Subject: A mapping drone that needs no runway

Hello,

Our dealers sell survey equipment to mapping firms, mines and forestry offices. Their customers want a fixed-wing drone that takes off and lands vertically in a yard or a clearing, then maps large areas on one charge. We expect to sell 150 a year. It is a mid-priced product: cost matters, but not ahead of reliability.

The span is 3.5 m. Ready to fly without payload it should weigh 18.9 kg, so that with 6 kg of payload it stays under the 25 kg limit of its flight class. It should cruise for three hours at about 20 m/s, on some 530 W, from a 44.4 V battery that suits our chargers. With full payload it must stand 4 g in gusts. It works outdoors from -20 to 50 °C, in light rain, and lands on grass.

One person drives it to the site in an estate car and puts it together without tools. No piece may be longer than 1.6 m.

Our camera mounts already exist. They grip sixteen 9 mm studs with a 6 mm neck, 2.5 mm wide. The studs stand in four 36 mm squares, whose centres are 194 mm apart across the aircraft and 219 mm along it. Power and triggers come from a D-sub socket, shell size E, on the centreline, 21 mm ahead of the rear squares' centres.

It has to notice obstacles ahead from 200 m and measure its height above ground. One shorted servo must not take the supply from the others.

Our shop mills, turns, cuts and bends sheet, forms and prints plastics, works wood, glues and solders. Nearby we have moulders, foundries, platers, spring makers, board assemblers and dealers in composite tube and plate. We have no laminating room.

Regards,
Product management

# The design

**Hover sets the drives**

At 24.9 kg the aircraft weighs 244 N. A plain multicopter would need some 4 kW throughout, or 12 kWh for three hours, which is more than six packs of the size I can carry. So a wing carries the cruise. Tilting the lift rotors forward would save one motor, but each tilt joint would have to hold full thrust, and a jammed one loses the aircraft near the ground. I choose four fixed lift rotors on two booms and a separate pusher. The extra motor, controller and propeller weigh about 0.46 kg.

Each rotor lifts 61 N. With a 610 mm propeller (0.292 m²) the ideal power is 61 × √(61 / (2 × 1.225 × 0.292)) = 563 W. At 65 % efficiency the shaft needs 870 W, which is 1.85 N m at 4,500 rpm. The direct-drive outrunner is rated at 1.9 N m and peaks at 3.5. The centre of mass lies 22 mm ahead of the rotors' centre, so the front pair needs 1.92 N m. That is a little over the rating, so the motors' heat after minutes of hover at 50 °C has to be worked out. At the peak, thrust can rise to about 115 N, or 1.9 times the weight. A 500 mm propeller would need 22 % more power. The 610 mm disc still clears the wing's trailing edge by about 65 mm.

A long wing needs strong yaw control in hover, and reaction torque alone is weak. I cant the rotors 6° inward and choose their hands so that both effects add. For 10 N more on a rotor, reaction gives 0.30 N m and the cant 10 × sin 6° × 0.567 = 0.59 N m. That triples the control for 0.5 % of lift.

In cruise, wing and pod have about 1.2 m² in plan, so 20 m/s needs a lift coefficient of 244 / (0.5 × 1.225 × 20² × 1.2) = 0.83. The pusher is the same motor: 450 W at 6,000 rpm takes 0.7 N m of its 1.9. The pack holds 44.4 V × 42 Ah = 1,865 Wh, and three hours at 530 W take 1,590.

**Pieces that come off by hand**

Arms that fold down would stay attached, but the front arm reaches 395 mm past its joint, and the joint is only 375 mm above the ground. The arms therefore plug in. A 22 mm carbon tube slides 100 mm into the boom's 26 mm tube, and a pin clocks it before the power contacts meet. At peak thrust the tube is weakest at the collar's lower screw hole: 31.5 N m × 11.5 mm / 4,560 mm⁴ = 79 MPa. Behind the cross block the boom tube carries 115 N × 0.555 m = 64 N m, which over 841 mm³ is 76 MPa. At the pin's hole, 14 mm inside the block, it is at most 65.4 N m / 661 mm³ = 99 MPa. The holes' notches come on top, and the tube maker's strength figures must cover them.

Each outer wing carries about 230 N at 4 g, centred 0.49 m beyond its joint: 112 N m. Its spar is a 25 × 22 mm tube with 614 mm³, so it sees 182 MPa. It slides 200 mm into the 30 mm centre spar. A second pin sets incidence, and floats along the chord so that it cannot fight the spar. At the aircraft's middle a bent 7075 tube with a 4 mm wall joins the spars and gives the dihedral. Counting all the lift outboard of the pod's wall and no weight relief, it sees 287 N m / 1,206 mm³ = 238 MPa, about half its yield. Just outside it the centre spar carries this alone: 287 N m / 1,352 mm³ = 212 MPa.

One latch design serves the four arms and both wings. Its hook wedges on a 5 mm pin at 6.5°, so friction holds it and a spring takes up play. On the wing, block and keeper are milled, and their pin holes are reamed in one set-up with the butting faces, because printed seats would not hold the pins' distance.

Grease could free a wedged latch, so each arm and wing also takes a 5 mm ball-lock pin that holds it alone. In an arm it goes through the collar's outer flank, where bending hardly loads the tube and the pod isn't in its way; both flanks are drilled, so that one collar serves all four arms. In a wing it goes down through the cross block, halfway along the joint, and rests on a boss in the boom's fairing. There the wing's spar carries 57 N m, which over the 500 mm³ left beside the hole is 113 MPa. The centre spar carries the other 78 N m, or 71 MPa over 1,101 mm³. Both stay below the 182 MPa at the joint, notches not counted. The tail slides onto both rear arms and takes two ball-lock pins.

**Plastic skins on carbon tubes**

Laminated shells would be lighter, but there is nowhere nearby to make them. Large skins are vacuum-formed polycarbonate: 1.2 mm on the pod, 0.9 on the wings, 0.8 on the arms, 0.7 on the tail. Each needs a simple tool and an open shape, so pod, wings, arms and tail panels are each split into an upper and a lower half, with strips inside that lap much of the seam. Most ribs and all stringers are cut from 2 mm polycarbonate.

Nose, boom fairings and fins have double curves with bosses and sockets inside, so they are printed in tough resin. Small fittings are sintered in PA12. So many different shapes at 150 a year would not repay injection moulds. Collars, latches and keepers are milled 7075; cross blocks and motor mounts are milled 6061. The pod's frame is 3 mm plywood side walls with an aluminium floor and deck tabbed through them.

Polycarbonate grows 4.8 mm a metre from -20 to 50 °C, and carbon hardly at all. If both were bonded along their length, one would buckle or tear the glue. So each wing and tail tube is bonded at one place and slides in the other ribs, and the pod's shells slide on the boom fairings. From 20 to 50 °C that joint closes by 535 × 0.0048 × 30/70 = 1.1 mm, and its gap is 1.5.

The legs are one-piece nylon shells on 60 mm spigots. Half the take-off weight sideways at one front foot, 122 N, gives about 16 MPa at the spigot's end.

**Controls, power and sensors**

Full dynamic pressure at 30 m/s on a ruddervator, the larger surface, gives 551 Pa × 0.023 m² × 0.022 m = 0.28 N m. The sealed servos are rated at 1 N m, and servo arm and horn are equally long. Each servo has its own current-limited converter, so a short stays local.

The battery feeds two covered copper bars, and five pairs of leads go from there to the motor controllers. A motor's limit of 3,200 W means 72 A at 44.4 V, which the 80 A contacts at the arm joints can carry; below 40 V the controllers must limit the current. Leads run through clips in the centre wing and along the boom tubes. On the boards, each supply voltage has its own plug series. With one signal plug for all drives, leads could be swapped, so each drive's plug has its own pin count and fits only its own port. The arm joints still lack such keys: a left arm fits the right joint, where its supply poles are reversed.

Two bought radars, each rated for 240 m, look through the nose and the belly. Four cameras help them, and two satellite receivers give position and heading.

**Building and servicing it**

Deck, floor, tray and firewall are fitted out on the bench and bonded between the side walls on the pinned spars. Ribs, cross blocks, booms and fairings follow, then the harness, then the shells. Arms, wings and tail are built separately and plugged on; propellers go on last. Later, each servo comes out with its cover, and a control surface drops out with its hinge blocks after its link's screw and four more. The battery sits far forward to balance the aircraft, and slides aft to lift out through the hatch.

**Check against the brief**

- Span 3.5 m: met.
- 18.9 kg without payload: missed. I estimate 21.7 kg, still to be weighed. The plastic skins and printed shells are the price of not laminating. The shells must therefore come laminated from a firm farther away, in glass fibre wherever a radar or satellite antenna looks through them, since carbon would blind it; whether that saves 2.8 kg, and at what price, has to be worked out.
- 6 kg of payload under 25 kg: missed. About 3.3 kg remains; with 6 kg it would weigh 27.7. If the shells can't save enough, would 3.3 kg do for the buyer?
- Three hours at 20 m/s on 530 W: to be tested. At a glide ratio of 14, drag is 17 N and needs 350 W of thrust power, and some 50 W goes to the electronics, so the drive must be 73 % efficient. The 275 Wh left over gives about four minutes of hover if the pack is drained flat; its usable charge has to be worked out.
- 44.4 V: met; whether the buyer's chargers suit the pack is still to be asked.
- 4 g: not shown. At 24.9 kg the joiner has margin, but the carbon's 212 MPa needs a limit from the tube's maker, and at 27.7 kg the stress is 11 % higher; the complete wing and its skins are to be tested.
- -20 to 50 °C: the slip joint has room for the growth until the skin reaches 61 °C; how hot the sun makes it has to be measured, and the whole is to be tested.
- Light rain: gasket, filters and drains are there; to be tested.
- Landing on grass: to be tested. The pusher's tip would pass 14 mm above the floor, so its controller parks it level, by the motor's Hall encoder, before touchdown.
- Longest piece 1.6 m: met, 1.39 m across the centre section.
- One person, estate car: not shown; the centre section's weight and the packing have to be worked out.
- No tools on site: latches, ball-lock pins and push-in plugs need none; the hand force that frees a wedged latch is to be tested.
- Camera mounts and D-sub: met, with squares 194 and 219 mm apart and the socket 21 mm ahead of the rear ones. The payload's own centre of mass must lie 50 mm ahead of the stud pattern's centre.
- Obstacles at 200 m and height above ground: to be tested through the painted skins.
- One shorted servo: separate supplies provide for it; to be tested on the bench.
- Mid price at 150 a year: not costed.

Two more points stay open. The latches must stay free of grease, and each wing has only one; if it opens, the ball-lock pin holds the wing, but with up to 1.2 mm of play, and whether it can fly like that has to be worked out. The drives' own signal plugs make five different leads to keep in stock, and a test before the propellers go on still has to catch one that is wired wrongly.

The model that follows still lacks:

- keys that let each arm fit only its own joint
- the laminated shells: release waits until they are shown to save the 2.8 kg or, if they can't, for the buyer's answer on payload

design.py (build123d, millimetres) builds the pieces and their assembly, and ends with product, the parts list, where each made piece names the folder of its shop programs. Its other words: bodies: what moves as one, the first standing still; joins: how the copies of a body hold; joints: a tree, each at 0 in the pose drawn; stops: copies that meet at the end of a range; loops: pins that close a linkage; springs: their two ends; cables: drawn only; order: each copy with the way it comes from, and how far; show: about six seconds of the product at work; carries: the load of its use; yearly: how many are made in a year; spec: the ratings, loads, sizes and flows of such a product; drives: what moves each axis; tools: tool points with their payload; balances: it walks, flies, swims or balances. Part 1 of 5:

FILE: design.py
"""Electric fixed-wing VTOL mapping drone. x runs out along the left wing, y aft, z up; the origin lies on the floor amid the lift rotors."""

import math
from functools import cache
from itertools import accumulate

from build123d import *


BOND = 0.15  # glue line
SEAM = 0.09  # from a formed shell's rim to its parting
LEAD_IN, TUBE_PLAY, PIN_PRESS, PIN_PLAY = 0.4, 0.1, 0.02, 0.03
DOWEL, DOWEL_PLAY = (4, 30), 0.05  # clocks a bonded tube: pressed into the metal, with play in the carbon

# Wing, in its own frame: x along the span, y along the chord
DIHEDRAL, INCIDENCE, WING_Z = 3, 1.6, 339
BODY_END, WING_JOINT, TIP_CAP, HALF_SPAN = 535, 680, 1680, 1750
ROOT_LE, ROOT_TE, LE_SWEEP, TE_SWEEP = -149, 186, 0.045, -0.086
WING_ABOVE, WING_BELOW = (32, 23), (11, 6)  # at joint and tip, inside the skin
WING_WALL = 0.9
UPPER_CURVE, LOWER_CURVE = (0.33, 2.2, 1.7, 1), (0.24, 2, 1.25, 1)  # crest, fullness of the nose, powers of the run-out

# Blended body, inside its skin: x, leading edge y and z, trailing edge y and z, z of top and belly, and the curves above and below
BODY_WALL, BODY_TRIM, NOSE_SEAM = 1.2, 1.25, -340
BODY_ROWS = [
    (0, -448, 288, 299, 322, 403, 198, (0.40, 2.9, 2.6, 1.7), (0.44, 4.1, 11, 2.6)),
    (55, -442, 288, 298, 322, 402, 198, (0.40, 2.9, 2.6, 1.7), (0.44, 4.1, 10.5, 2.5)),
    (100, -424, 289, 294, 323, 400, 198, (0.40, 3.0, 2.4, 1.5), (0.44, 4.2, 9, 2.1)),
    (130, -400, 291, 288, 326, 399, 201, (0.39, 3.1, 2.2, 1.35), (0.42, 4.3, 6.5, 1.55)),
    (148, -373, 295, 283, 330, 398, 209, (0.38, 3.2, 2.1, 1.25), (0.39, 4.2, 4, 1.25)),
    (159, -347, 303, 279, 333, 397, 226, (0.37, 3.2, 2.0, 1.2), (0.35, 4.0, 2.7, 1.1)),
    (168, -322, 314, 275, 336, 396, 260, (0.36, 3.1, 2.0, 1.1), (0.31, 3.4, 2.1, 1)),
    (179, -294, 327, 270, 339, 395, 292, (0.35, 3.0, 1.9, 1.05), (0.28, 2.8, 1.8, 1)),
    (198, -256, 339, 261, 343, 393, 315, (0.34, 2.8, 1.8, 1), (0.26, 2.4, 1.6, 1)),
    (232, -214, 347, 245, 347, 391, 330, (0.34, 2.4, 1.8, 1), (0.25, 2.1, 1.4, 1)),
    (290, -184, 353, 225, 353, 391, 339, (0.33, 2.25, 1.7, 1), (0.24, 2, 1.3, 1)),
    (370, -167, 358, 212, 358, 393, 346, UPPER_CURVE, LOWER_CURVE),
]

# Booms and arms, about the boom tube, which is rolled inward by the rotors' cant: y, half width, bottom, top, fullness below and above
BOOM_X, BOOM_Z, CANT, ROTOR_Y, ARM_JOINT, COLLAR = 580, 375, 6, 567, 278, 24
ARM_WALL, ARM_PARTING, ARM_END = 0.8, 10, 944
ARM_ROOT = [(ARM_JOINT + COLLAR + 0.3, 21, -17, 35, 3.2, 4.6), (380, 21, -17, 35, 3.2, 4.6), (450, 21, -17, 35, 3.2, 4.6)]
FRONT_ARM_ROWS = [*ARM_ROOT, (485, 24, -17, 32, 3, 4.6), (525, 36, -17, 28, 2.8, 5), (ROTOR_Y, 41, -17, 26, 2.6, 5), (605, 39, -15, 25, 2.4, 4.6), (635, 31, -10, 24, 2.2, 3.4),
                  (658, 20, -2, 22, 2, 2.6), (669, 10, 4, 17, 2, 2.2), (673, 3, 8, 12.5, 2, 2)]
REAR_ARM_ROWS = [*ARM_ROOT, (485, 24, -17, 32, 3, 4.6), (525, 36, -17, 28, 2.8, 5), (ROTOR_Y, 41, -17, 26, 2.6, 5), (609, 36, -17, 28, 2.8, 5), (650, 24, -16, 32, 3, 4.6),
                 (690, 21, -16, 34, 3.2, 4.4), (860, 19, -15, 28, 2.8, 3.2), (ARM_END, 18.5, -15, 27, 2.8, 2.8)]
COLLAR_GAP = 1.2  # room for the plastic fairing to grow along the carbon boom
FAIRING_END = ARM_JOINT - COLLAR - COLLAR_GAP
FAIRING_ROWS = [(-FAIRING_END, 21, -17, 37, 3.4, 4.6), (-215, 21.5, -18, 37, 3.2, 4.2), (-180, 25, -19, 36, 2.8, 3.2), (-150, 36, -20, 36, 2.2, 2.2), (-100, 42, -22, 35, 2, 2),
                (-40, 42, -23, 34, 2, 2), (40, 40, -23, 34, 2, 2), (130, 36, -22, 35, 2.2, 2.4), (195, 27, -20, 36, 2.8, 3.4), (225, 22, -18, 37, 3.2, 4.2), (FAIRING_END, 21, -17, 37, 3.4, 4.6)]

# Legs: middle of the top, length, lean of the middle line, chord and thickness at top and foot
LEG_WALL, SOLE, FOOT_SCREW_X = 1.7, 7, 14
LEG_WEB, LEG_SPIGOT, FOOT_PEG, FOOT_SEAT = 1.2, 60, (6, 2), 2.5
FRONT_LEG = dict(y=-168, top=325, lean=-2.7, chord=(88, 57), thick=(26, 16))
REAR_LEG = dict(y=240, top=189, lean=4.3, chord=(90, 54), thick=(26, 15))
POST, POST_Y, POST_BORE = (20, 20), 219, 14  # the rear leg stands in floor and deck

# Tail, in the frame of its left slope: x runs down from the apex corner
TAIL_SLOPE, APEX_X, APEX_Z, KNEE_RADIUS = 30, 48, 801, 40
TAIL_LE, TAIL_SWEEP, TAIL_TE, TAIL_THICK, TAIL_WALL = 1046, -0.15, 1184, 0.049, 0.7
TAIL_CURVE = (0.34, 2, 1.9, 1)
PANEL_TOP, PANEL_FOOT, FIN_TAPER = 26, 534, 33
BULLET_ROWS = [(ARM_END + 0.5, 18.5, -15, 27, 2.8, 2.8), (1000, 18.5, -14.5, 27, 2.6, 2.6), (1070, 16, -9, 26, 2.2, 2.2), (1140, 9.5, 0, 21, 2, 2), (1188, 2.5, 8, 13, 2, 2)]

PRINT_WALL, PLY, PLY_PLAY, RIB = 1.1, 3, 0.25, 2

# Strips that lap the shells' seams from inside
NOSE_STRIP, WING_STRIP_SPAN, TAIL_STRIP_SPAN = (9, 0.6), (WING_JOINT + 14, TIP_CAP - 12), (PANEL_TOP + 12, PANEL_FOOT - 12)  # depth and wall
BODY_STRIP, INNER_STRIP_SPAN, OUTER_STRIP_SPAN, REAR_STRIP_SPAN = (8, 1), (166, 389), (394, 515), (41, 122)  # lap and wall
RAIL, CRADLE_RAILS, SOCKET_RAILS, TAPE = (8, 1.2), (308, 480), (640, 940), (8, 0.2)  # width and wall

# Carbon tubes, as outside and bore. Where they plug together, the bore is held to H9 on a ground mandrel and the shaft is ground or turned to h8: the play is
# 0.08 to 0.17 at an arm, 0.10 to 0.19 at a wing and 0.15 to 0.24 at the tail
SPAR_Y, SPAR_Z, CENTRE_SPAR, WING_SPAR, TIP_SPAR, TAIL_SPAR = -40, 9, (30, 25.1), (25, 22), (10, 8), (8, 6)
BOOM_TUBE, ARM_TUBE, ARM_ENGAGED, ARM_PLAY, TAIL_PLAY, TUBE_CHAMFER = (26, 22), (22, 19), 100, 0.08, 0.15, 0.8
SPAR_START, WING_SPAR_SPAN, TIP_SPAR_SPAN, TIP_SPAR_AT, TAIL_SPAR_Y = 22, (480, 1330), (1052, 1692), (-72, 6), 1112
# Plastic skins grow 4.8 a metre from -20 to 50 C and carbon doesn't, so each tube is bonded at one rib only, and slides in the others
SLIDE_PLAY, END_ROOM = 0.25, 2.5
# So too the body's shells slide on the fairings' laps, and each fairing is bonded to its cross block only
SLIP_GAP, SLIP_LAP, LAP_PLAY, JOINT_GAP = 1.5, 10, 0.3, 0.5
TORQUE_PIN, TORQUE_PIN_AT, TORQUE_PIN_SPAN = (8, 6), (110, 6), (513, 544)  # holds the pod's pitch across that slip joint
BEAD, LAND = 1.5, 60  # the side walls meet the shell on a land under the spar, and elsewhere on a bead of elastic polyurethane
JOINER_ARM, JOINER_WALL, JOINER_RADIUS, JOINER_PIN_AT = 120, 4, 400, 70
CROSS_BLOCK, BLOCK_HALF, BLOCK_FLOOR, BLOCK_END, BOSS, BLOCK_PIN_Y, BLOCK_SCREW_X = 38, 15.5, 17, 52, 30, 38, 8
ROOT_PIN, ROOT_PIN_AT, ROOT_PIN_FLOAT, PLUG_AT = 8, (95, 6), 1, (30, 9)
CENTRE_RIB_X, END_RIB_X, TAIL_RIB_X = 390, 517, 280
RIBS_X = dict(second=775, inner=870, fourth=962, sixth=1190, outer=1318, eighth=1440)
STRINGER, STRINGER_START, SHORT_STRINGER, LONG_STRINGER = 5, WING_JOINT + 3, 382, 882  # their height and lengths
STRINGERS = {0.22: SHORT_STRINGER, 0.37: LONG_STRINGER, 0.52: LONG_STRINGER, 0.67: SHORT_STRINGER}
FORE_WAY, AFT_WAY = (-86, 8), (20, 9)  # cable ways along the wing
FORE_CLIPS, AFT_CLIPS, CLIP_BORE, CLIP_RISE = [(227, -103), (290, -84), (370, -78), (443, -72)], [(241, 38), (307, 36), (352, 24), (404, 22)], 16, 16

# Blind-mate plugs float in their seats, and stop on shoulders
PLUG_FLOAT, PLUG_SET_BACK = 0.4, 0.3
CONTACT, CONTACT_HEAD, CONTACT_TAIL, CONTACTS_AT = (5, 11), (10, 8), (8.5, 20), [(-14.5, 18), (14.5, 18)]  # a 5 mm bullet contact and its sleeve, as diameter and depth
ARM_PLUG, ARM_NOSE, PLUG_SHOULDER = (15, 8, 10), (12, 6, 5), 2.5  # six pins at 2 mm pitch beside a coaxial contact, as width, height and depth
DSUB_FLANGE, DSUB_SHELL, DSUB_BODY, DSUB_GAP = (30.8, 12.5, 0.8), (16.9, 8.4, 6), (19.3, 10.8, 10), 6.6  # D-sub, shell size E (IEC 60807); the gap lies between mated flanges
DSUB_SEATS = {1: DSUB_GAP - PLUG_SET_BACK + DSUB_FLANGE[2], -1: PLUG_SET_BACK + DSUB_FLANGE[2]}  # depth of the socket's and the plug's flange

# Arm joint, about the joint plane: y points to the arm's tip. The arm's tube plugs into the boom's, and the latch wedges the collars together
COLLAR_HALF, COLLAR_BOTTOM, COLLAR_TOP, COLLAR_RADII = 21.5, -18, 37, (12, 7)
PORT_Z, COLLAR_SCREW_Y, CUTTER_CORNER, SLOT_CORNER = 19, 15, 1.7, 3.3
COLLAR_HOLES = {-1: (6.5, 14, -11.6), 1: (8.5, 13.1, -11)}  # they lighten the fixed and the arm's collar: diameter, x and z
COLLAR_POCKET, COLLAR_POCKET_AT, CLOCK_PIN, CLOCK_PIN_AT, CLOCK_DEPTH, CLOCK_PLAY = (12, 22, 13), (13.6, 24), (4, 24), (16.8, 6), 9, 0.1
CLOCK_REACH = CLOCK_PIN[1] - CLOCK_DEPTH + 2  # the clocking pin enters before the contacts do
PIN, LATCH_Y, LATCH_Z, LATCH_WIDTH, LATCH_SLOT, LATCH_FLOOR = 5, -7, 31, 10, 10.4, -5
KEEPER_AT, KEEPER_FLOOR, KEEPER_END, WEDGE, HOOK_DROP, LATCH_HUB, HEEL = (11.5, -1), -6, 26.5, 1.6, 3.7, 4.2, (-15, 2)  # about the latch's pivot
RAMP_NOSE, RAMP_FOOT, RAMP_RADIUS = (23, 4.8), (15, -HOOK_DROP), 25  # the latch's lead-in
SPRING_Y, SPRING_D, SPRING_WIRE, SPRING_SEATS, SPRING_FREE = -9.5, 5, 0.5, (-6, 6.5), 16
LATCH_TRAVEL = math.degrees(math.atan2(HEEL[1], -HEEL[0]) + math.asin(-LATCH_FLOOR / math.hypot(*HEEL)))
WING_LATCH_AT, FITTING_HALF, LATCH_BLOCK_END, LATCH_BLOCK_TOP, KEEPER_TOP = (-90, 33.5), 9, -19, 6, 15
FITTING_BASE, FITTING_KEY, FITTING_WALL = -8, (8, 5), 1.8  # a key under latch block and keeper takes the wing's pull
# A ball-lock pin holds each arm and wing without its latch. Its balls catch in the inner tube, whose hole is close; the holes outside it have room
ARM_GRIP, WING_GRIP, JOINT_PIN_ROOM, ARM_PIN_Y, WING_PIN_SEAT, PIN_BOSS = 15, 20, 1, -6, 34.5, 12
ROOT_ROWS_Y, SADDLE_SCREWS_X, ROOT_SCREWS_X = (SPAR_Y - 32, SPAR_Y + 32), (654, 666), (690, 702, 718, 736)  # two rows of screws under the wing joint

# Drives
MOTOR_D, MOTOR_HEIGHT, MOTOR_SEAT, MOTOR_HOLES = 67, 40, 18, [(x, y) for x in (-15, 15) for y in (-9, 9)]  # four M4 on a 35 circle
MOUNT_HALF, MOUNT_PLATE, MOUNT_LUG, MOUNT_RING, MOUNT_VENT, MOUNT_PIN_Y = (20, 22), 4.5, 8, 13.6, 13, 18
HUB_D, HUB_HEIGHT, PILOT, HUB_HOLES, CLAMP_PLATE = 28, 9, 8, [(-8, 0), (8, 0)], 2.28
BLADE = [(0.035, 0.066, 0.33), (0.12, 0.1, 0.2), (0.24, 0.165, 0.12), (0.38, 0.185, 0.09), (0.55, 0.165, 0.08), (0.72, 0.132, 0.075), (0.88, 0.095, 0.07), (1, 0.05, 0.08)]  # radius, chord, thickness
LIFT_PROP, PUSHER_PROP = (610, 200), (559, 305)  # diameter, pitch
ROTOR_ANGLES, PUSHER_ANGLE = (35, 50, -58, 100), -10
PUSHER_Z, FIREWALL_Y, FIREWALL, FIREWALL_TOP = 294, 236, 6, 353
MOTOR_PLATE, SLEEVE, SHAFT_HOLE, MOTOR_SPACER = (48, 38, 1.52), (8, 4.3), 12, 35
# The pusher's bell stands in the open, and a scoop drives ram air over its controller and out through it
BAY_WIDTH, BAY_STARTS, PUSHER_CONTROLLER_Z, SCOOP_FLANGE = 80, {1: 246, -1: 286}, 339, 8  # where the upper and the lower shell open
SCOOP_ROOF = [(200, 396), (235, 390), (265, 374), (288, 348)]
CONTROLLER, HEAT_SINK, CONTROLLER_Y, CONTROLLER_Z, FORMERS_Y = (26, 76, 17), (22, 64, 25), 394, 14, (342, 442)
AIR_HOLE, AIR_NOTCH, FRONT_TUBE_END, REAR_TUBE_END = 34, 8.5, 597, 910
TAIL_PIN_Y, TAIL_PLUG_Z, SPIGOT, SPIGOT_SPAN, SPIGOT_CHAMFER, SPIGOT_SLOT = 922, 19, (ARM_TUBE[1] - TAIL_PLAY, 16), (842, 992), 0.8, (6.35, 6)

# Control surfaces, about their hinge lines: length, nose radius and chord at both ends
SURFACE_WALL, CAP, CAP_SPIGOT, END_GAP, NOSE_GAP, HINGE_TUBE, TUBE_INSET = 0.5, 4, 15, 1, 1.5, (6, 4), 10
HINGE_PIN, HINGE_BUSH, BUSH_FLANGE, BUSH_PRESS, GRIP = (3, 14), (4.5, 3.03, 5), (7.5, 0.75), 0.03, 0.05  # grip: of the nylon on the pin
HINGE_WIDTH, HINGE_REACH, HINGE_EYE, HINGE_SEAT, HINGE_SCREWS_Y, HINGE_PLAY, HINGE_WALL = 6, 22, 7.5, -1.75, (-9, -18), 0.2, 3.5  # the blocks, which are screwed in from below
AILERON_ENDS, AILERON_DROOP = ((1064, 101, 5), (1562, 78, 3.9)), 5
AILERON = dict(length=math.dist(*AILERON_ENDS), nose=(8.4, 5.6), chord=(51, 34))
RUDDER_FOOT, RUDDER_Y = 550, 1142
RUDDERVATOR = dict(length=RUDDER_FOOT - PANEL_TOP - END_GAP, nose=(5.5, 5.5), chord=(44, 44))
LINK, HORN, EYE, PIVOT, LINK_PLAY, SERVO_OUT = 55, 26, 4.2, (4, 4), 0.2, 20  # pivot: diameter and length of its screw's shoulder
SERVO_CASE, SERVO_HOLES = (15, -27.5, 8, -21, 8), (-31.3, 11.8)
SERVO_COVER, SERVO_BAY, COVER_SCREWS = (64, 74), (52, 58), [(x, y) for x in (-25, 25) for y in (-32.5, 32.5)]
ACCESS_COVER, ACCESS_AT, ACCESS_BAY, ACCESS_SCREWS = (76, 68), (1013, 14), (64, 48), [(x, y) for x in (-32, 32) for y in (-28, 28)]
CARRIER, CARRIER_AT, CARRIER_SEAT, CARRIER_SCREWS = (40, 55), (557, 1077.5), 1.5, [(562, 1055), (562, 1099.5)]  # under each fin
APEX_PLATE, APEX_PLATE_Y, APEX_SEAT, APEX_SCREWS, INSERT = (76, 44, 3.04), 1092, -3.8, [(x, y) for x in (10, 30) for y in (-14, 14)], (4, 5)

# Wing tip and pitot
BEVEL_X, BEVEL_LEAN, LAMP_AT, LENS, BEZEL, LAMP_BOARD, LAMP_WIRES = 1722, (0.02, 1.35), (-42, 8), (22, 13, 9), (28, 17, 1.6), (30, 12, 1), 10
PITOT_X, PITOT_Z, PITOT_SPAN, PITOT_D, PITOT_CLIPS, PITOT_SCREW_X = 1216, -16.5, (-285, 16), 10, (-85, 9), 12
COMPASS, COMPASS_AT = (24, 20, 7), (-8, -12.1)  # on the left access cover, against its rim, far from the drives' currents

# Covers and fittings of the pod
HATCH_CORNERS, HATCH_RADIUS, HATCH_GAP = [(139, -301), (174, -215), (174, 70), (120, 150)], 30, 0.5
HATCH_RISE, HATCH_LAP, HATCH_RIB, SILL_RIB, HATCH_SPLIT_Y, GASKET, GASKET_GAP = 0.15, 8, 12, (4, 18), -75, (6, 3), 2.05
BUTTONS_AT, BUTTON, BUTTON_BOSS = [(91, -308.5), (181.5, -182), (181.5, 40), (60, 157.5)], (28, 9, 5), (12, 6.6, 0.4)
BUTTON_HUB, BUTTON_SHOULDER, DISC_SPRINGS = 11, (4, 6), (8, 4.2, 2.15)
BUTTON_FLOOR = BUTTON_SHOULDER[1] - BODY_WALL - BUTTON_BOSS[2] - DISC_SPRINGS[2]  # the screw's shoulder sets the springs
CHIN_Z, CHIN_RADIUS, NOSE_SCREWS, NOSE_DISH, CHIN_SCREW_Y = 218, 25, [(-346.5, 283), (-366, 263), (-400, 225)], (16, 2), -383
FRONT_CAMERA, DOWN_CAMERA, CAMERA, SCOOP_ANGLE = (111, -399, 274), (65, -352, 208), (16, 22), 29
PANEL, PANEL_AT, PANEL_SCREWS, VENT_AT, VENT_D = (130, 82), (-226, 251), [(y, z) for y in (-282, -170) for z in (218, 284)], (-194, 242), 40
DRAINS, BAY_DRAIN, DRAIN_D = [(0, -307), (0, -145), (-132, -217), (132, -217)], (36, 248), 3
STUDS = [(side * (97 + x), y + dy) for side in (1, -1) for y in (-81, 138) for x in (-18, 18) for dy in (-18, 18)]
STUD_D, STUD_TIP, TOMMY, BELLY_Z = 9, 188, (2, 6.25), 197
BELLY_COVER, BELLY_COVER_Y, PAYLOAD_PORT, PAYLOAD_PORT_Y = (79, 73), 28, (122, 53), 117
SERVICE_PANEL, SERVICE_AT, BEACON_AT, ANTENNA_AT, ANTENNA, STUB_ANTENNA_Y = (44, 58), (263, 0), (-327, -76), (-332, 47, 378), (22, 88), 1006
ANTENNA_FLANGE, ANTENNA_POST, SMA, SMA_FLANGE, SMA_HOLES = 44, 16, (6.35, 9.5), (16, 5.8, 1.6), [(-6.1, 0), (6.1, 0)]  # an SMA socket, 1/4-36, with a two-hole flange

# Inside the pod
WALL_X, FRAME_SPAN, WALL_END = 125, (-349, -333), 250
FLOOR_Z, FLOOR, FLOOR_SPAN, FLOOR_TABS = 211, 2.28, (-268, 168), (-250, -80, 90)
DECK_Z, SHEET, DECK_SPAN, DECK_TABS = 250, 1.52, (-10, 222), (20, 150)
TRAY_Z, TRAY_SPAN, TRAY_TABS, TRAY_LIP, TAB, FIREWALL_TAB_Z = 272, (-325, -120), (-300, -235, -160), 10, 24, 300
GUIDE, GUIDES_Y, GUIDE_PLAY, RELIEF = 34, (-267.5, -197.5), 0.4, 2  # the pack slides between the guides until it meets the lip
BALANCE_Y = -22  # the centre of mass, ahead of the neutral point; the payload is hung to balance there too
BATTERY, BATTERY_Y, BATTERY_SLIDE, BATTERY_NOSE = (236, 180, 86), -235, 45, (34, 16)
BATTERY_SCREWS, BATTERY_HOLE, UNIT_BASE = [(-107, BATTERY_Y), (107, BATTERY_Y)], 5.5, 5
COMPUTER, COMPUTER_Y, RADAR, NOSE_RADAR_Z = (120, 90, 46), -200, (80, 60, 16), 300
DOWN_RADAR_Y = -299  # the altimeter looks down through the belly's skin, well ahead of the payload
BUS_BAR, BUS_AT, BUS_PITCH, BUS_TERMINALS, BUS_SEAT = (110, 14, 4.76), (-10, 20), 26, {-42: 4, -14: 4, 14: 4, 42: 6}, 7  # terminals: x and thread
LUGS = {4: (9, 4.3, 1, 7, 8.5, 14), 6: (12, 6.4, 1.5, 10, 11.5, 18)}  # by thread: eye, its bore and thickness, barrel, its offset and height
BUS_HOLDER, BUS_COVER_Z, BUS_COVER_SCREWS = (BUS_BAR[0] + 4, BUS_PITCH + BUS_BAR[1] + 4), 21, [(-28, 0), (28, 0)]
POWER_BOARD, POWER_BOARD_AT, FLIGHT_BOARD, FLIGHT_BOARD_AT, BOARD, BOARD_RADIUS, BOARD_INSET, STANDOFF = (110, 64), (-60, 94), (84, 60), (58, 94), 1.6, 3, 4.5, 8
SERVO_BOARD, SERVO_BOARD_AT, DAMPER, BAROMETER_AT = POWER_BOARD, (0, -72), (8, 10), (25, -10)
MAIN_SWITCH, MAIN_SWITCH_AT, RADIO, RADIO_AT = (56, 54, 24), (88, 20), (60, 42, 18), (-78, 172)
POWER_PORTS = {"battery": (-39, -26), "right wing": (-26, -26), "beacon": (-13, -26), "computer": (0, -25), "forward radar": (13, -25), "downward radar": (26, -25), "left wing": (39, -26)}
POWER_PORTS |= {"radio": (-16, 25), "payload": (0, 26), "flight board": (32, 26)}
SERVO_PORTS = dict(zip(("right aileron", "right ruddervator", "left ruddervator", "left aileron"), ((x, 26) for x in range(-39, 40, 26)))) | {"battery": (-39, -26), "flight board": (26, -26)}
FLIGHT_PORTS = dict(zip(("right front", "right rear", "left front", "left rear"), ((x, -25) for x in range(-21, 22, 14))))
FLIGHT_PORTS |= dict(zip(("pusher", "receiver 1", "receiver 2", "main switch"), ((x, 25) for x in range(-21, 22, 14))))
FLIGHT_PORTS |= {"servo board": (-37, -8), "power board": (-37, 8), "arming panel": (37, -8), "payload": (37, 8)}
RECEIVER, RECEIVERS_AT, PATCH_ANTENNA, PATCH_AT = (56, 34, 12), [(80, 154), (80, 196)], (36, 36, 10), (332, 95)

WING = Pos(0, 0, WING_Z) * Rot(0, -DIHEDRAL, 0) * Rot(-INCIDENCE, 0, 0)
BOOM = Pos(BOOM_X, 0, BOOM_Z) * Rot(0, -CANT, 0)
SLOPE = Pos(APEX_X, 0, APEX_Z) * Rot(0, TAIL_SLOPE, 0)
X, Y, Z = Vector(1, 0, 0), Vector(0, 1, 0), Vector(0, 0, 1)
SIDES = (1, -1)
UP = (Align.CENTER, Align.CENTER, Align.MIN)


# Places


def sin(angle):
    return math.sin(math.radians(angle))


def cos(angle):
    return math.cos(math.radians(angle))


def tan(angle):
    return math.tan(math.radians(angle))


def point(place, *at):
    return (place * Pos(*at)).position


def way(place, *along):
    return point(place, *along) - place.position


def facing(at, normal):
    return Plane(Vector(at), z_dir=Vector(normal)).location


def sided(place, side):
    """A place on the left side, or its mirror image on the right."""
    p = Plane(place)
    return Plane((side * p.origin.X, p.origin.Y, p.origin.Z), (p.x_dir.X, side * p.x_dir.Y, side * p.x_dir.Z), (side * p.z_dir.X, p.z_dir.Y, p.z_dir.Z)).location


def both(*places):
    return [sided(place, side) for side in SIDES for place in places]


def right_hand(left):
    with BuildPart() as part:
        add(left.mirror(Plane.YZ))
    return part.part


def block(x0, x1, y0, y1, z0, z1, place=Location()):
    return Solid.make_box(x1 - x0, y1 - y0, z1 - z0, Plane(place * Pos(x0, y0, z0)))


def rod(d, start, along, length):
    return Solid.make_cylinder(d / 2, length, Plane(Vector(start), z_dir=Vector(along)))


def run(span):
    return span[1] - span[0]


def root_of(f, low, high):
    for _ in range(32):
        middle = (low + high) / 2
        low, high = (middle, high) if f(middle) < 0 else (low, middle)
    return low


# Lofts


def blend(rows, keys):
    """A function that gives a row for any key, on curves that never overshoot the given rows."""
    steps = [b - a for a, b in zip(keys, keys[1:])]
    rates = [[(v - u) / h for u, v in zip(a, b)] for a, b, h in zip(rows, rows[1:], steps)]
    slopes = [rates[0], *([2 * p * q / (p + q) if p * q > 0 else 0 for p, q in zip(a, b)] for a, b in zip(rates, rates[1:])), rates[-1]]

    def row(key):
        k = sum(key > inner for inner in keys[1:-1])
        h = steps[k]
        t = (key - keys[k]) / h
        return [(1 + 2 * t) * (1 - t) ** 2 * a + t * (1 - t) ** 2 * h * p + t * t * (3 - 2 * t) * b + t * t * (t - 1) * h * q for a, b, p, q in zip(rows[k], rows[k + 1], slopes[k], slopes[k + 1])]
    return row


def spaced(rows, count, step):
    """So many rows, at even steps."""
    keys = [0]
    for a, b in zip(rows, rows[1:]):
        keys.append(keys[-1] + step(a, b))
    row = blend(rows, keys)
    return [row(keys[-1] * k / (count - 1)) for k in range(count)]


def spline(points):
    return Edge.make_spline(points, parameters=list(range(len(points))))


def lines(*points):
    return [Edge.make_line(a, b) for a, b in zip(points, points[1:])]


def steps(start, end, count):
    return [start + (end - start) * k / count for k in range(count + 1)]


def loft_of(wires):
    return Solid.make_loft(wires, ruled=len(wires) == 2)


def quadrant(p, q, count):
    """Points on a^p + b^q = 1, from (0, 1) to (1, 0)."""
    turns = [90 * k / count for k in range(1, count)]
    reach = [root_of(lambda r: (r * sin(t)) ** p + (r * cos(t)) ** q - 1, 0, 1.5) for t in turns]
    return [(0, 1), *((r * sin(t), r * cos(t)) for r, t in zip(reach, turns)), (1, 0)]


def contour(le, te, crest_z, curve):
    """One side of an aerofoil, as (y, z) from the leading to the trailing edge."""
    share, n, p, q = curve
    crest = le[0] + share * (te[0] - le[0])
    nose = [(crest + (le[0] - crest) * a, le[1] + (crest_z - le[1]) * b) for a, b in quadrant(n, n, 14)[:0:-1]]
    return nose + [(crest + (te[0] - crest) * a, te[1] + (crest_z - te[1]) * b) for a, b in quadrant(p, q, 16)]


def contour_z(le, te, crest_z, curve, y):
    share, n, p, q = curve
    crest = le[0] + share * (te[0] - le[0])
    end, p, q = (le, n, n) if y < crest else (te, p, q)
    return end[1] + (crest_z - end[1]) * max(1 - ((y - crest) / (end[0] - crest)) ** p, 0) ** (1 / q)


def grown(line, by, side):
    """A contour across x, moved out along its normals; its leading edge keeps its height."""
    ways = [line[min(k + 1, len(line) - 1)] - line[max(k - 1, 0)] for k in range(len(line))]
    return [line[0] - Y * by, *(p + Vector(0, -t.Z, t.Y).normalized() * side * by for p, t in zip(line[1:], ways[1:]))]


def foil_skin(sections, wall, side):
    """A formed aerofoil skin over the given inner contours; it wraps round the trailing edge."""
    wires = []
    for inner in sections:
        outer, tail = grown(inner, wall, side), inner[-1] + Y * wall
        corner = inner[-1] + (outer[-1] - inner[-1] + Y * wall).normalized() * wall
        wires.append(Wire([spline(inner), *lines(inner[-1], tail), Edge.make_three_point_arc(tail, corner, outer[-1]), spline(outer), *lines(outer[0], inner[0])]))
    return loft_of(wires)


def foil_wires(line, xs, by, last=30):
    """Closed outlines of an aerofoil, so far outside its inner contours. They end where it gets thinner than 1.2."""
    sections = [[grown(line(x, side), by, side) for side in SIDES] for x in xs]
    first = 1 + (by < -0.3)
    last = min(last, *(max(k for k in range(31) if upper[k].Z - lower[k].Z > 1.2) for upper, lower in sections))
    rounds = [[*upper[last:first - 1:-1], (upper[0] + lower[0]) / 2, *lower[first:last + 1]] for upper, lower in sections]
    run = [0, *accumulate(math.sqrt((b - a).length) for a, b in zip(rounds[0], rounds[0][1:]))]
    return [Wire([Edge.make_spline(points, parameters=run), *lines(points[-1], points[0])]) for points in rounds]


def foil_solid(line, x0, x1, by):
    return loft_of(foil_wires(line, steps(x0, x1, 3), by, 30 if by > 0.4 else 26 if by > -1 else 25))


def wing_foil(x, side):
    le, te = ROOT_LE + LE_SWEEP * (x - WING_JOINT), ROOT_TE + TE_SWEEP * (x - WING_JOINT)
    (root, tip), curve = (WING_ABOVE, UPPER_CURVE) if side > 0 else (WING_BELOW, LOWER_CURVE)
    return (le, side * SEAM), (te, side * SEAM), side * (root + (tip - root) * (x - WING_JOINT) / (HALF_SPAN - WING_JOINT)), curve


def wing_line(x, side):
    return [Vector(x, y, z) for y, z in contour(*wing_foil(x, side))]


def wing_z(x, y, side):
    return contour_z(*wing_foil(x, side), y)


def tail_foil(x, side):
    le = TAIL_LE + TAIL_SWEEP * x
    return (le, side * SEAM), (TAIL_TE, side * SEAM), side * TAIL_THICK * (TAIL_TE - le), TAIL_CURVE


def tail_line(x, side):
    return [Vector(x, y, z) for y, z in contour(*tail_foil(x, side))]


@cache
def body_table():
    """The body's rows from end to end; the outer ones are the wing's own sections."""
    rows = [(*r[:7], *r[7], *r[8]) for r in BODY_ROWS]
    for x in (450, BODY_END):
        (le, _), (te, _), above, _ = wing_foil(x, 1)
        z, thicker = WING_Z + x * tan(DIHEDRAL), BODY_WALL - WING_WALL
        rows.append((x, le + thicker, z, te, z, z + above - thicker, z + wing_foil(x, -1)[2] + thicker, *UPPER_CURVE, *LOWER_CURVE))
    return [(-r[0], *r[1:]) for r in rows[:0:-1]] + rows


def body_foil(row, side):
    return (row[1], row[2] + side * SEAM), (row[3], row[4] + side * SEAM), row[5 if side > 0 else 6], row[7:11] if side > 0 else row[11:]


def incidence_drop(x, y):
    """The wing's incidence, which fades out toward the level pod."""
    t = min(max((abs(x) - 130) / 170, 0), 1)
    return y * tan(INCIDENCE) * t * t * (3 - 2 * t)


@cache
def body_rows():
    return spaced(body_table(), 85, lambda a, b: math.hypot(b[0] - a[0], 0.6 * (b[1] - a[1]), 1.2 * (b[6] - a[6])))


@cache
def body_grid(side):
    return [[Vector(r[0], y, z - incidence_drop(r[0], y)) for y, z in contour(*body_foil(r, side))] for r in body_rows()]


@cache
def body_row():
    return blend(body_rows(), [r[0] for r in body_rows()])


def body_z(x, y, side):
    return contour_z(*body_foil(body_row()(x), side), y) - incidence_drop(x, y)


def on_body(x, y, side, out=BODY_WALL):
    """The place on the top or belly over (x, y), so far outside the skin's inner face; its z points out."""
    normal = Vector(body_z(x - 0.5, y, side) - body_z(x + 0.5, y, side), body_z(x, y - 0.5, side) - body_z(x, y + 0.5, side), 1).normalized() * side
    return Plane(Vector(x, y, body_z(x, y, side)) + normal * out, Y.cross(normal), normal).location


def on_flank(y, z, out=BODY_WALL):
    """The same on the pod's left flank."""
    return on_body(root_of(lambda x: body_z(x, y, -1) - z if body_row()(x)[1] < y else 1, 0, 220), y, -1, out)


def lifted(grid, by, side):
    """A net of points, moved out along its normals."""
    def normal(i, j):
        across = grid[min(i + 1, len(grid) - 1)][j] - grid[max(i - 1, 0)][j]
        n = across.cross(grid[i][min(j + 1, len(grid[i]) - 1)] - grid[i][max(j - 1, 0)]) * side
        return (n if 0 < i < len(grid) - 1 else Vector(0, n.Y, n.Z)).normalized()
    return [[p + normal(i, j) * by for j, p in enumerate(line)] for i, line in enumerate(grid)]


def between(inner, outer):
    return loft_of([Wire([spline(a), *lines(a[-1], b[-1]), spline(b), *lines(b[0], a[0])]) for a, b in zip(inner, outer)])


def rim_way(side, i, end):
    """Outward in plan, and the ledge's normal, at the leading (0) or trailing (-1) edge of the body's row i."""
    grid = body_grid(side)
    along = grid[min(i + 1, len(grid) - 1)][end] - grid[max(i - 1, 0)][end] if 0 < i < len(grid) - 1 else X
    out = Z.cross(along).normalized() * (1 if end else -1)
    return out, along.cross(Z.cross(along)).normalized() * side


@cache
def body_skin(side):
    """The upper or lower skin of pod and centre wing, with the upright edge that trimming leaves."""
    inner, wires = body_grid(side), []
    for i, (a, b) in enumerate(zip(inner, lifted(inner, BODY_WALL, side))):
        rims = []
        for end, rise in ((0, b[1] - b[0]), (-1, b[-2] - b[-1])):
            out, up = rim_way(side, i, end)
            edge, steepness = a[end] + out * BODY_TRIM, abs(rise.Z) / max(-rise.dot(out), 0.01)
            b[end] = edge + Z * (BODY_WALL / up.Z) * (1 + 1.5 * math.tanh((steepness / 6) ** 2) * (end == 0))
            rims += lines(a[end], edge, b[end])
        wires.append(Wire([spline(a), spline(b), *rims]))
    return loft_of(wires).split(Plane.XZ.offset(-NOSE_SEAM), Keep.BOTTOM).fix()


@cache
def body_patch(side, x0, x1, first, last, inner, outer):
    """A layer that follows the body's skin, over some of its rows and points."""
    rows = [i for i, r in enumerate(body_rows()) if x0 < r[0] < x1]
    return between(*([layer[i][first:last] for i in rows] for layer in (lifted(body_grid(side), by, side) for by in (inner, outer))))


@cache
def nose_grid(by):
    grid = [upper[10:0:-1] + [(upper[0] + lower[0]) / 2] + lower[1:11] for upper, lower in zip(body_grid(1), body_grid(-1))]
    return [line for line in lifted(grid, by, -1) if line[10].Y < NOSE_SEAM + 30]


def half_oval(y, half, high, n, base, draft=2):
    """Half of a rounded section across y, from rim to rim."""
    arc = quadrant(n, n, 8)
    lean = min(tan(draft) * abs(high), 0.3 * half)
    return [Vector(way * (half - lean * b) * a, y, base + high * b) for way, part in ((1, arc[:0:-1]), (-1, arc)) for a, b in part]


def oval_rows(rows, inset, count):
    rows = spaced(rows, count, lambda a, b: math.hypot(b[0] - a[0], 1.5 * (b[1] - a[1])))
    out = []
    for k, r in enumerate(rows):
        a, b = rows[max(k - 1, 0)], rows[min(k + 1, count - 1)]
        by = [inset * math.hypot(1, (b[i] - a[i]) / (b[0] - a[0])) for i in (1, 2, 3)]
        if r[1] - by[0] > 1.4 and min(ARM_PARTING - r[2] - by[1], r[3] - by[2] - ARM_PARTING) > 0.8:
            out.append((r[0], r[1] - by[0], r[2] + by[1], r[3] - by[2], r[4], r[5]))
    return out


def oval_line(row, side, gap=0):
    y, half, bottom, top, n_below, n_above = row
    base = ARM_PARTING + side * gap
    return half_oval(y, half, (top if side > 0 else bottom) - base, n_above if side > 0 else n_below, base)


def oval_solid(rows, inset=0, count=24):
    """A body along y through rounded sections."""
    return loft_of([Wire([spline(oval_line(r, 1)), spline(oval_line(r, -1))]) for r in oval_rows(rows, inset, count)])


def skirted(line, drop):
    """A contour, closed by a skirt that runs on past its parting."""
    flare = (line[-1] - line[0]).normalized() * abs(drop) * tan(3)
    return Wire([spline(line), *lines(line[-1], line[-1] + flare + Z * drop, line[0] - flare + Z * drop, line[0])])


def arm_room(rows, side, past):
    """The inside of an arm's half shell, run on past its parting and its open ends."""
    inner = oval_rows(rows, ARM_WALL, 36)
    y, half, bottom, top, *fullness = rows[-1]
    last = [(y + past, *inner[-1][1:])] if half > 10 else [inner[-1], (y - ARM_WALL, half - 0.3, bottom + 0.4, top - 0.4, *fullness)]
    ends = [(inner[0][0] - past, *inner[0][1:]), *inner[1:-1], *last]
    return loft_of([skirted(oval_line(r, side, SEAM), -side * 8) for r in ends])


def arm_shell(rows, side):
    outer = [oval_line(r, side, SEAM) for r in oval_rows(rows, 0, 36)]
    return loft_of([Wire([spline(line), *lines(line[-1], line[0])]) for line in outer]) - arm_room(rows, side, 3)


def leg_line(leg, down, inset, side=1):
    """Half a leg's section, so far below its top. The leg runs along y, and its chord along x."""
    t = down / (leg["top"] - SOLE)
    chord, thick = (a + (b - a) * t for a, b in (leg["chord"], leg["thick"]))
    return half_oval(down, chord / 2 - inset, side * (thick / 2 - inset), 2.3, 0, 0)


def leg_solid(leg, start, end, inset):
    return loft_of([Wire([spline(leg_line(leg, down, inset, side)) for side in SIDES]) for down in (start, end)])


def leg_place(leg, x):
    return Plane((x, leg["y"], leg["top"]), (0, -cos(leg["lean"]), -sin(leg["lean"])), X).location


def fin_solid(by, start):
    """The tail's knee and upright, from so far down the slope to the middle of the boom."""
    turn = 90 - TAIL_SLOPE
    bend = (BOOM_X - APEX_X) / cos(TAIL_SLOPE) - KNEE_RADIUS * tan(turn / 2)
    upright = Pos(bend, 0, -KNEE_RADIUS) * Rot(0, turn, 0) * Pos(0, 0, KNEE_RADIUS)
    drop = point(SLOPE * upright, 0, 0, 0).Z - BOOM_Z - ARM_PARTING + (0.7 if by < 0 else -0.8)
    xs = steps(start, bend, 3) + steps(bend, bend + FIN_TAPER, 3)
    wires = foil_wires(tail_line, xs, by, 30 if by > 0 else 27)
    knee = Solid.revolve(Face(wires[3]), turn, Axis((bend, 0, -KNEE_RADIUS), Y))
    return loft_of(wires[:4]).fuse(knee, loft_of([wire.moved(upright * Pos(down - x, 0, 0)) for wire, x, down in zip(wires[4:], xs[4:], steps(0, drop, 3))]))


def turned_over(place):
    """Both sides' places for a piece whose twin is the same piece upside down."""
    return [place, sided(place, -1) * Rot(0, 180, 0)]


def turned_round(place):
    """Both sides' places for a piece on the spar whose twin is the same piece turned end for end."""
    return [place, Pos(0, 2 * SPAR.position.Y, 0) * Rot(0, 0, 180) * place]


def leading_edge(foil, span):
    """The place at the start of a straight leading edge; its x runs along it and its z points forward."""
    start, end = (Vector(x, foil(x, 1)[0][0], 0) for x in span)
    return Plane(start, end - start, (end - start).cross(Z)).location


def spots(place, points, z=0):
    return [place * Pos(x, y, z) for x, y in points]


def corners(size, inset):
    return [(sx * (size[0] / 2 - inset), sy * (size[1] / 2 - inset)) for sx in SIDES for sy in SIDES]


def ends_of(size):
    """The two screw holes of a bought box."""
    return [(side * (size[0] / 2 - 8), 0) for side in SIDES]


def body_section(y, inset, count=96):
    """Points round the inside of the pod, across y."""
    def outside(x, z):
        row = body_row()(x)
        return -1 if row[1] < y < row[3] and body_z(x, y, -1) < z < body_z(x, y, 1) else 1
    turns = [360 * (k + 0.5) / count - 90 for k in range(count // 2)]
    reach = [root_of(lambda r: outside(r * cos(t), PUSHER_Z + r * sin(t)), 0, 230) - inset for t in turns]
    half = [(r * cos(t), PUSHER_Z + r * sin(t)) for r, t in zip(reach, turns)]
    return half + [(-x, z) for x, z in half[::-1]]


FLIP, ALONG_X, ALONG_Y = Rot(180, 0, 0), Rot(0, 90, 0), Rot(-90, 0, 0)
SPAR_LINE = WING * Pos(0, SPAR_Y, SPAR_Z)
SPAR = Pos(point(SPAR_LINE, -SPAR_LINE.position.X / cos(DIHEDRAL), 0, 0)) * Rot(0, -DIHEDRAL, 0)
CROSSING = Pos(BOOM_X, SPAR.position.Y, BOOM_Z) * Rot(0, -DIHEDRAL, 0)
SPAR_RISE = (CROSSING.inverse() * SPAR).position.Z
ARMS = both(BOOM * Rot(0, 0, 180), BOOM)  # left front, left rear, right front, right rear
COLLARS = [arm * Pos(0, ARM_JOINT, 0) for arm in ARMS]
LATCH_PIVOT, CLOCK = Pos(0, LATCH_Y, LATCH_Z), Pos(CLOCK_PIN_AT[0], 0, CLOCK_PIN_AT[1]) * ALONG_Y  # about an arm's joint
ARM_PINS = [Pos(side * COLLAR_HALF, ARM_PIN_Y, 0) * Rot(0, side * 90, 0) for side in SIDES]  # on the fixed collar's flanks; z points out
WING_LATCH = Pos(WING_JOINT + LATCH_Y, *WING_LATCH_AT) * Rot(0, 0, -90)
LATCHES = [place * LATCH_PIVOT for place in COLLARS] + both(WING * WING_LATCH)
BULKHEAD = Pos(0, FIREWALL_Y + FIREWALL, PUSHER_Z) * ALONG_Y  # the firewall's rear face, on the pusher's axis
PUSHER = BULKHEAD * Pos(0, 0, MOTOR_PLATE[2] + MOTOR_SPACER)
MOTORS = [arm * Pos(0, ROTOR_Y, MOTOR_SEAT) for arm in ARMS]
BELLS = [motor * Rot(0, 0, angle + 180 * (k % 2 == 0)) for k, (motor, angle) in enumerate(zip(MOTORS, ROTOR_ANGLES))] + [PUSHER * Rot(0, 0, PUSHER_ANGLE)]
HUBS = [bell * Pos(0, 0, MOTOR_HEIGHT) for bell in BELLS]
HINGE = Plane(AILERON_ENDS[0], (along := Vector(AILERON_ENDS[1]) - Vector(AILERON_ENDS[0])), along.cross(Y)).location * Rot(-AILERON_DROOP, 0, 0)
RUDDER_HINGE = sided(SLOPE, -1) * Pos(-RUDDER_FOOT, RUDDER_Y, 0)  # on the right slope
AILERON_SERVO, RUDDER_SERVO = Pos(SERVO_OUT, -LINK, 0) * Rot(0, -90, 0), Pos(-END_GAP, -LINK, 0) * ALONG_X
WING_NOSE, TAIL_NOSE = leading_edge(wing_foil, WING_STRIP_SPAN), leading_edge(tail_foil, TAIL_STRIP_SPAN)


def at_surfaces(*places):
    """A place about a hinge line, or one for the ailerons and one for the tail, at the left and right aileron and the left and right ruddervator."""
    return both(WING * HINGE * places[0]) + both(RUDDER_HINGE * places[-1])[::-1]


def hinge_blocks(surface):
    """About a surface's hinge line, the places of its blocks at the horn's end and at the far end."""
    return [Pos(x, 0, 0) for x in (-END_GAP - HINGE_WIDTH / 2, surface["length"] + END_GAP + HINGE_WIDTH / 2)]


def stringer_place(share):
    """The start of a stringer, on the upper skin's inner face; its x runs along it and its z points out."""
    def on_skin(x, share):
        (le, _), (te, _), *_ = wing_foil(x, 1)
        return Vector(x, le + share * (te - le), wing_z(x, le + share * (te - le), 1))
    start, end = on_skin(STRINGER_START, share), on_skin(TIP_CAP, share)
    return Plane(start, end - start, (end - start).cross(on_skin(STRINGER_START, share + 0.01) - on_skin(STRINGER_START, share - 0.01))).location

def under_wing(x, y):
    """The place on the wing's underside; its z points down."""
    normal = Vector(wing_z(x + 1, y, -1) - wing_z(x - 1, y, -1), wing_z(x, y + 1, -1) - wing_z(x, y - 1, -1), -2).normalized()
    return Plane(Vector(x, y, wing_z(x, y, -1)) + normal * WING_WALL, normal.cross(Y), normal).location


COVER, ACCESS = under_wing(*tuple(point(HINGE, SERVO_OUT + 7, -LINK + sum(SERVO_HOLES) / 2, 0))[:2]), under_wing(*ACCESS_AT)
SADDLE_SPOTS, ROOT_SPOTS = ([under_wing(x, y) for x in xs for y in ROOT_ROWS_Y] for xs in (SADDLE_SCREWS_X, ROOT_SCREWS_X))
PITOT_SPOTS = [under_wing(PITOT_X + side * PITOT_SCREW_X, y) for y in PITOT_CLIPS for side in SIDES]
BEVEL_NORMAL = Vector(1, -BEVEL_LEAN[0], -BEVEL_LEAN[1]).normalized()
LAMP = Plane((BEVEL_X + BEVEL_LEAN[0] * LAMP_AT[0] + BEVEL_LEAN[1] * LAMP_AT[1], *LAMP_AT), BEVEL_NORMAL.cross(Vector(BEVEL_LEAN[0], 1, 0)), BEVEL_NORMAL).location
LEGS = [leg_place(FRONT_LEG, BOOM_X), leg_place(FRONT_LEG, -BOOM_X), leg_place(REAR_LEG, 0)]
BUTTONS = both(*(on_body(x, y, 1) * Rot(0, 0, 90 * (x < HATCH_CORNERS[0][0])) for x, y in BUTTONS_AT))
NOSE_SPOTS = both(*(on_flank(y, z, BODY_WALL - NOSE_DISH[1] * (k == 1)) for k, (y, z) in enumerate(NOSE_SCREWS)))
DISHES, CHIN_SPOT = NOSE_SPOTS[1::3], on_body(0, CHIN_SCREW_Y, -1)
VENT = on_flank(*VENT_AT)
PANEL_SPOTS = [on_flank(y, z) for y, z in PANEL_SCREWS]
SCOOPS = both(facing(FRONT_CAMERA, (-sin(SCOOP_ANGLE), -cos(SCOOP_ANGLE), 0)))
CLIPS = both(*(on_body(x, y, -1) for x, y in FORE_CLIPS + AFT_CLIPS))
CAMERAS = both(facing(FRONT_CAMERA, -Y)) + both(facing(DOWN_CAMERA, -Z))
DECK = Pos(0, 0, DECK_Z + SHEET)
POWER_POSTS, DAMPERS = spots(DECK * Pos(*POWER_BOARD_AT), corners(POWER_BOARD, BOARD_INSET), -SHEET), spots(DECK * Pos(*FLIGHT_BOARD_AT), corners(FLIGHT_BOARD, BOARD_INSET))
SERVO_POSTS = spots(Pos(*SERVO_BOARD_AT, FLOOR_Z), corners(SERVO_BOARD, BOARD_INSET))
DECK_UNITS = [(MAIN_SWITCH_AT, MAIN_SWITCH), (RADIO_AT, RADIO), *((at, RECEIVER) for at in RECEIVERS_AT)]
DECK_HOLES = [(at[0] + x, at[1]) for at, size in (*DECK_UNITS, (BUS_AT, BUS_BAR)) for x, _ in ends_of(size)]
BUS_BARS = [DECK * Pos(BUS_AT[0], BUS_AT[1] - side * BUS_PITCH / 2, BUS_SEAT) for side in SIDES]
TERMINALS = [(bar * Pos(x, 0, BUS_BAR[2]) * Rot(0, 0, 180 * k), thread) for k, bar in enumerate(BUS_BARS) for x, thread in BUS_TERMINALS.items()]
COMPUTER_HOLES = [(x, COMPUTER_Y + y) for x, y in corners(COMPUTER, 8)]
RADAR_HOLES = [(x, DOWN_RADAR_Y) for x, _ in ends_of(RADAR)]
COVER_HOLES = [(x, BELLY_COVER_Y) for x, _ in ends_of(BELLY_COVER)]
PORT_HOLES = [(x, PAYLOAD_PORT_Y) for x, _ in ends_of(PAYLOAD_PORT)]
FLOOR_HOLES = COMPUTER_HOLES + RADAR_HOLES + COVER_HOLES + PORT_HOLES
NOSE_WEB = 2.4
NOSE_RADAR_PLACE = Pos(0, FRAME_SPAN[1] - NOSE_WEB, NOSE_RADAR_Z) * Rot(90, 0, 0)
BATTERY_PLACE = Pos(0, BATTERY_Y, TRAY_Z + SHEET)
BATTERY_PLUG = BATTERY_PLACE * Pos(40, BATTERY[1] / 2, 40) * ALONG_Y
WING_PLUG = Pos(WING_JOINT, *PLUG_AT) * Rot(0, -90, 0) * Rot(0, 0, 90)
TAIL_PLUG = Pos(0, ARM_END + 0.3, TAIL_PLUG_Z) * Rot(90, 0, 0)
ARM_SOCKET = Pos(0, 0, PORT_Z) * Rot(90, 0, 0)
CONTACT_SPOTS = [Pos(x, 0, z) * Rot(90, 0, 0) for x, z in CONTACTS_AT]
WING_PLUGS, TAIL_PLUGS = both(WING * WING_PLUG), both(BOOM * TAIL_PLUG)
PAYLOAD_SOCKET, ANTENNA_FOOT = Pos(0, PAYLOAD_PORT_Y, BELLY_Z), Pos(*ANTENNA_AT)
TRAY_FLANGES = [(Pos(0, TRAY_SPAN[0], 0), 2 * WALL_X)]  # the lip and the guides: a place under the inner face, with y toward the pack, and a width
TRAY_FLANGES += [(Pos(side * (BATTERY[0] / 2 + GUIDE_PLAY), y, 0) * Rot(0, 0, side * 90), GUIDE) for side in SIDES for y in GUIDES_Y]


def leg_screws(leg):
    """Two screws a side, square to the leg's skin."""
    line, lower = leg_line(leg, 10, 0), leg_line(leg, 20, 0)
    return [facing(line[k], (line[k - 1] - line[k + 1]).cross(lower[k] - line[k])) for k in (5, 11)]


def foot_screws(leg):
    return [Pos(side * FOOT_SCREW_X, leg["top"] - SOLE + FOOT_SEAT, 0) * ALONG_Y for side in SIDES]


FOOT_SCREWS = [place * spot for place, leg in zip(LEGS, (FRONT_LEG, FRONT_LEG, REAR_LEG)) for spot in foot_screws(leg)]
LEG_SCREWS = [place * turn * spot for place, leg in zip(LEGS, (FRONT_LEG, FRONT_LEG, REAR_LEG)) for turn in (Location(), Rot(0, 180, 0)) for spot in leg_screws(leg)]


# Sketches and cutters that several pieces use


def rounded(size, radius, at=(0, 0)):
    with BuildSketch() as sketch, Locations(at):
        RectangleRounded(size[0], size[1], radius)
    return sketch.sketch


def prism(sketch, z0, z1, place=Location()):
    return Solid.extrude(sketch.faces()[0].moved(place * Pos(0, 0, z0)), way(place, 0, 0, z1 - z0))


def peg(place, d, z0, z1):
    return Solid.make_cylinder(d / 2, z1 - z0, Plane(place * Pos(0, 0, z0)))


def bore(d, mouth, inward, depth):
    """A hole with a lead-in chamfer."""
    return rod(d, mouth, inward, depth) + Solid.make_cone(d / 2 + LEAD_IN, d / 2, LEAD_IN, Plane(Vector(mouth), z_dir=Vector(inward)))


def cut(*tools):
    """Takes the tools out of the part that is being built."""
    add(list(tools), mode=Mode.SUBTRACT)


def plug_window():
    return rounded((ARM_PLUG[0] - 2 * PLUG_SHOULDER, ARM_PLUG[1]), SLOT_CORNER)


def floating(size):
    return rounded([v + 2 * PLUG_FLOAT for v in size], 2)


def plug_seat(place, side, through=15):
    """The pocket of an arm's socket (1) or plug (-1), with two shoulders that set its depth and take the mating force, and the window for its leads."""
    return [prism(floating(ARM_PLUG), -side, side * ARM_PLUG[2], place), prism(plug_window(), 0, side * through, place)]


def dsub_seat(place, side):
    """The same for a D-sub's flange and body."""
    return [prism(floating(DSUB_FLANGE), -side, side * DSUB_SEATS[side], place), prism(floating(DSUB_BODY), 0, side * (DSUB_SEATS[side] + DSUB_BODY[2] + 1), place)]


def dsub_boss(place, side):
    return prism(rounded([v + 4 for v in DSUB_FLANGE], 3), side, side * (DSUB_SEATS[side] + 4), place)


def hatch_outline(inset):
    with BuildSketch() as sketch:
        Polygon(*HATCH_CORNERS, *((-x, y) for x, y in HATCH_CORNERS[::-1]), align=None)
        fillet(sketch.vertices(), HATCH_RADIUS)
        if inset:
            offset(amount=-inset)
    return sketch.sketch


def hatch_band(outer, inner, low, high, aft=0):
    """A band along the hatch's outline, between two insets in plan and two heights over the skin's inner face.
    With aft, only its left front (-1) or rear (1) quarter, which is what the printer takes."""
    roof = [line[6:27] for line, row in zip(body_grid(1), body_rows()) if (-45 if aft else -215) < row[0] < 215]
    with BuildSketch() as band:
        add(hatch_outline(outer))
        add(hatch_outline(inner), mode=Mode.SUBTRACT)
        if aft:
            with Locations((BOND / 2 + 150, HATCH_SPLIT_Y + aft * (BOND / 2 + 150))):
                Rectangle(300, 300, mode=Mode.INTERSECT)
    return between(lifted(roof, low, 1), lifted(roof, high, 1)) & prism(band.sketch, 300, 450)


def counterbore(place):
    """For an M3 button screw that clamps a unit's base."""
    return [peg(place, 3.4, -1, UNIT_BASE), peg(place, 6.3, UNIT_BASE, 100)]


def disc(d, at):
    with BuildSketch() as sketch, Locations(at):
        Circle(d / 2)
    return sketch.sketch


# Pod and centre wing


def post_outline(play):
    return rounded([v + 2 * play for v in POST], 3 + play, (0, POST_Y))


def motor_bay(side):
    return rounded((BAY_WIDTH, 326 - BAY_STARTS[side]), 12, (0, (326 + BAY_STARTS[side]) / 2))


def upper_openings():
    return [motor_bay(1), hatch_outline(-HATCH_GAP), disc(ANTENNA[0] + 0.6, ANTENNA_AT[:2])]


def lower_openings():
    return [motor_bay(-1), rounded([v + 1 for v in BELLY_COVER], 4.5, (0, BELLY_COVER_Y)), rounded([v + 1 for v in PAYLOAD_PORT], 4.5, (0, PAYLOAD_PORT_Y)),
            rounded([v - 4 for v in SERVICE_PANEL], 4, SERVICE_AT), post_outline(0.5), *(disc(STUD_D + 1, at) for at in STUDS)]


def upper_holes():
    return [(place, BUTTON_SHOULDER[0] + 0.2) for place in BUTTONS]


def lower_holes():
    drains = [on_body(*at, -1) for at in DRAINS] + both(on_body(*BAY_DRAIN, -1))
    return [*((place, 2.5) for place in both(*PANEL_SPOTS) + CLIPS), *((place, VENT_D) for place in both(VENT)), (on_body(*BEACON_AT, -1), 10.2), *((place, DRAIN_D) for place in drains)]


def make_upper_shell():
    with BuildPart() as part:
        add(body_skin(1))
        cut(*(prism(opening, 315, 450) for opening in upper_openings()), *(peg(place, d, -5, 3) for place, d in upper_holes()))
    return part.part


def make_lower_shell():
    with BuildPart() as part:
        add(body_skin(-1))
        cut(*(prism(opening, 150, 355) for opening in lower_openings()), *(peg(place, d, -7, 4) for place, d in lower_holes()))
    return part.part


def seam_strip(x0, x1, end):
    """Glued into the lower shell across its leading (0) or trailing (-1) seam; it lines up the upper shell, and makes the butt a lap."""
    lap, wall = BODY_STRIP
    grid = []
    for row, *sides in zip(body_rows(), body_grid(1), body_grid(-1)):
        if x0 < row[0] < x1:
            first, second = (spline(line[::-1] if end else line) for line in sides[::-1 if end else 1])
            along = steps(3, lap, 2)
            grid.append([*(first @ (s / first.length) for s in along[::-1]), (first @ 0 + second @ 0) / 2, *(second @ (s / second.length) for s in along)])
    with BuildPart() as part:
        add(between(lifted(grid, -0.22, -1), lifted(grid, -0.22 - wall, -1)))
    return part.part


@cache
def make_left_inner_strip():
    return seam_strip(*INNER_STRIP_SPAN, 0)


@cache
def make_left_outer_strip():
    return seam_strip(*OUTER_STRIP_SPAN, 0)


@cache
def make_left_rear_strip():
    return seam_strip(*REAR_STRIP_SPAN, -1)
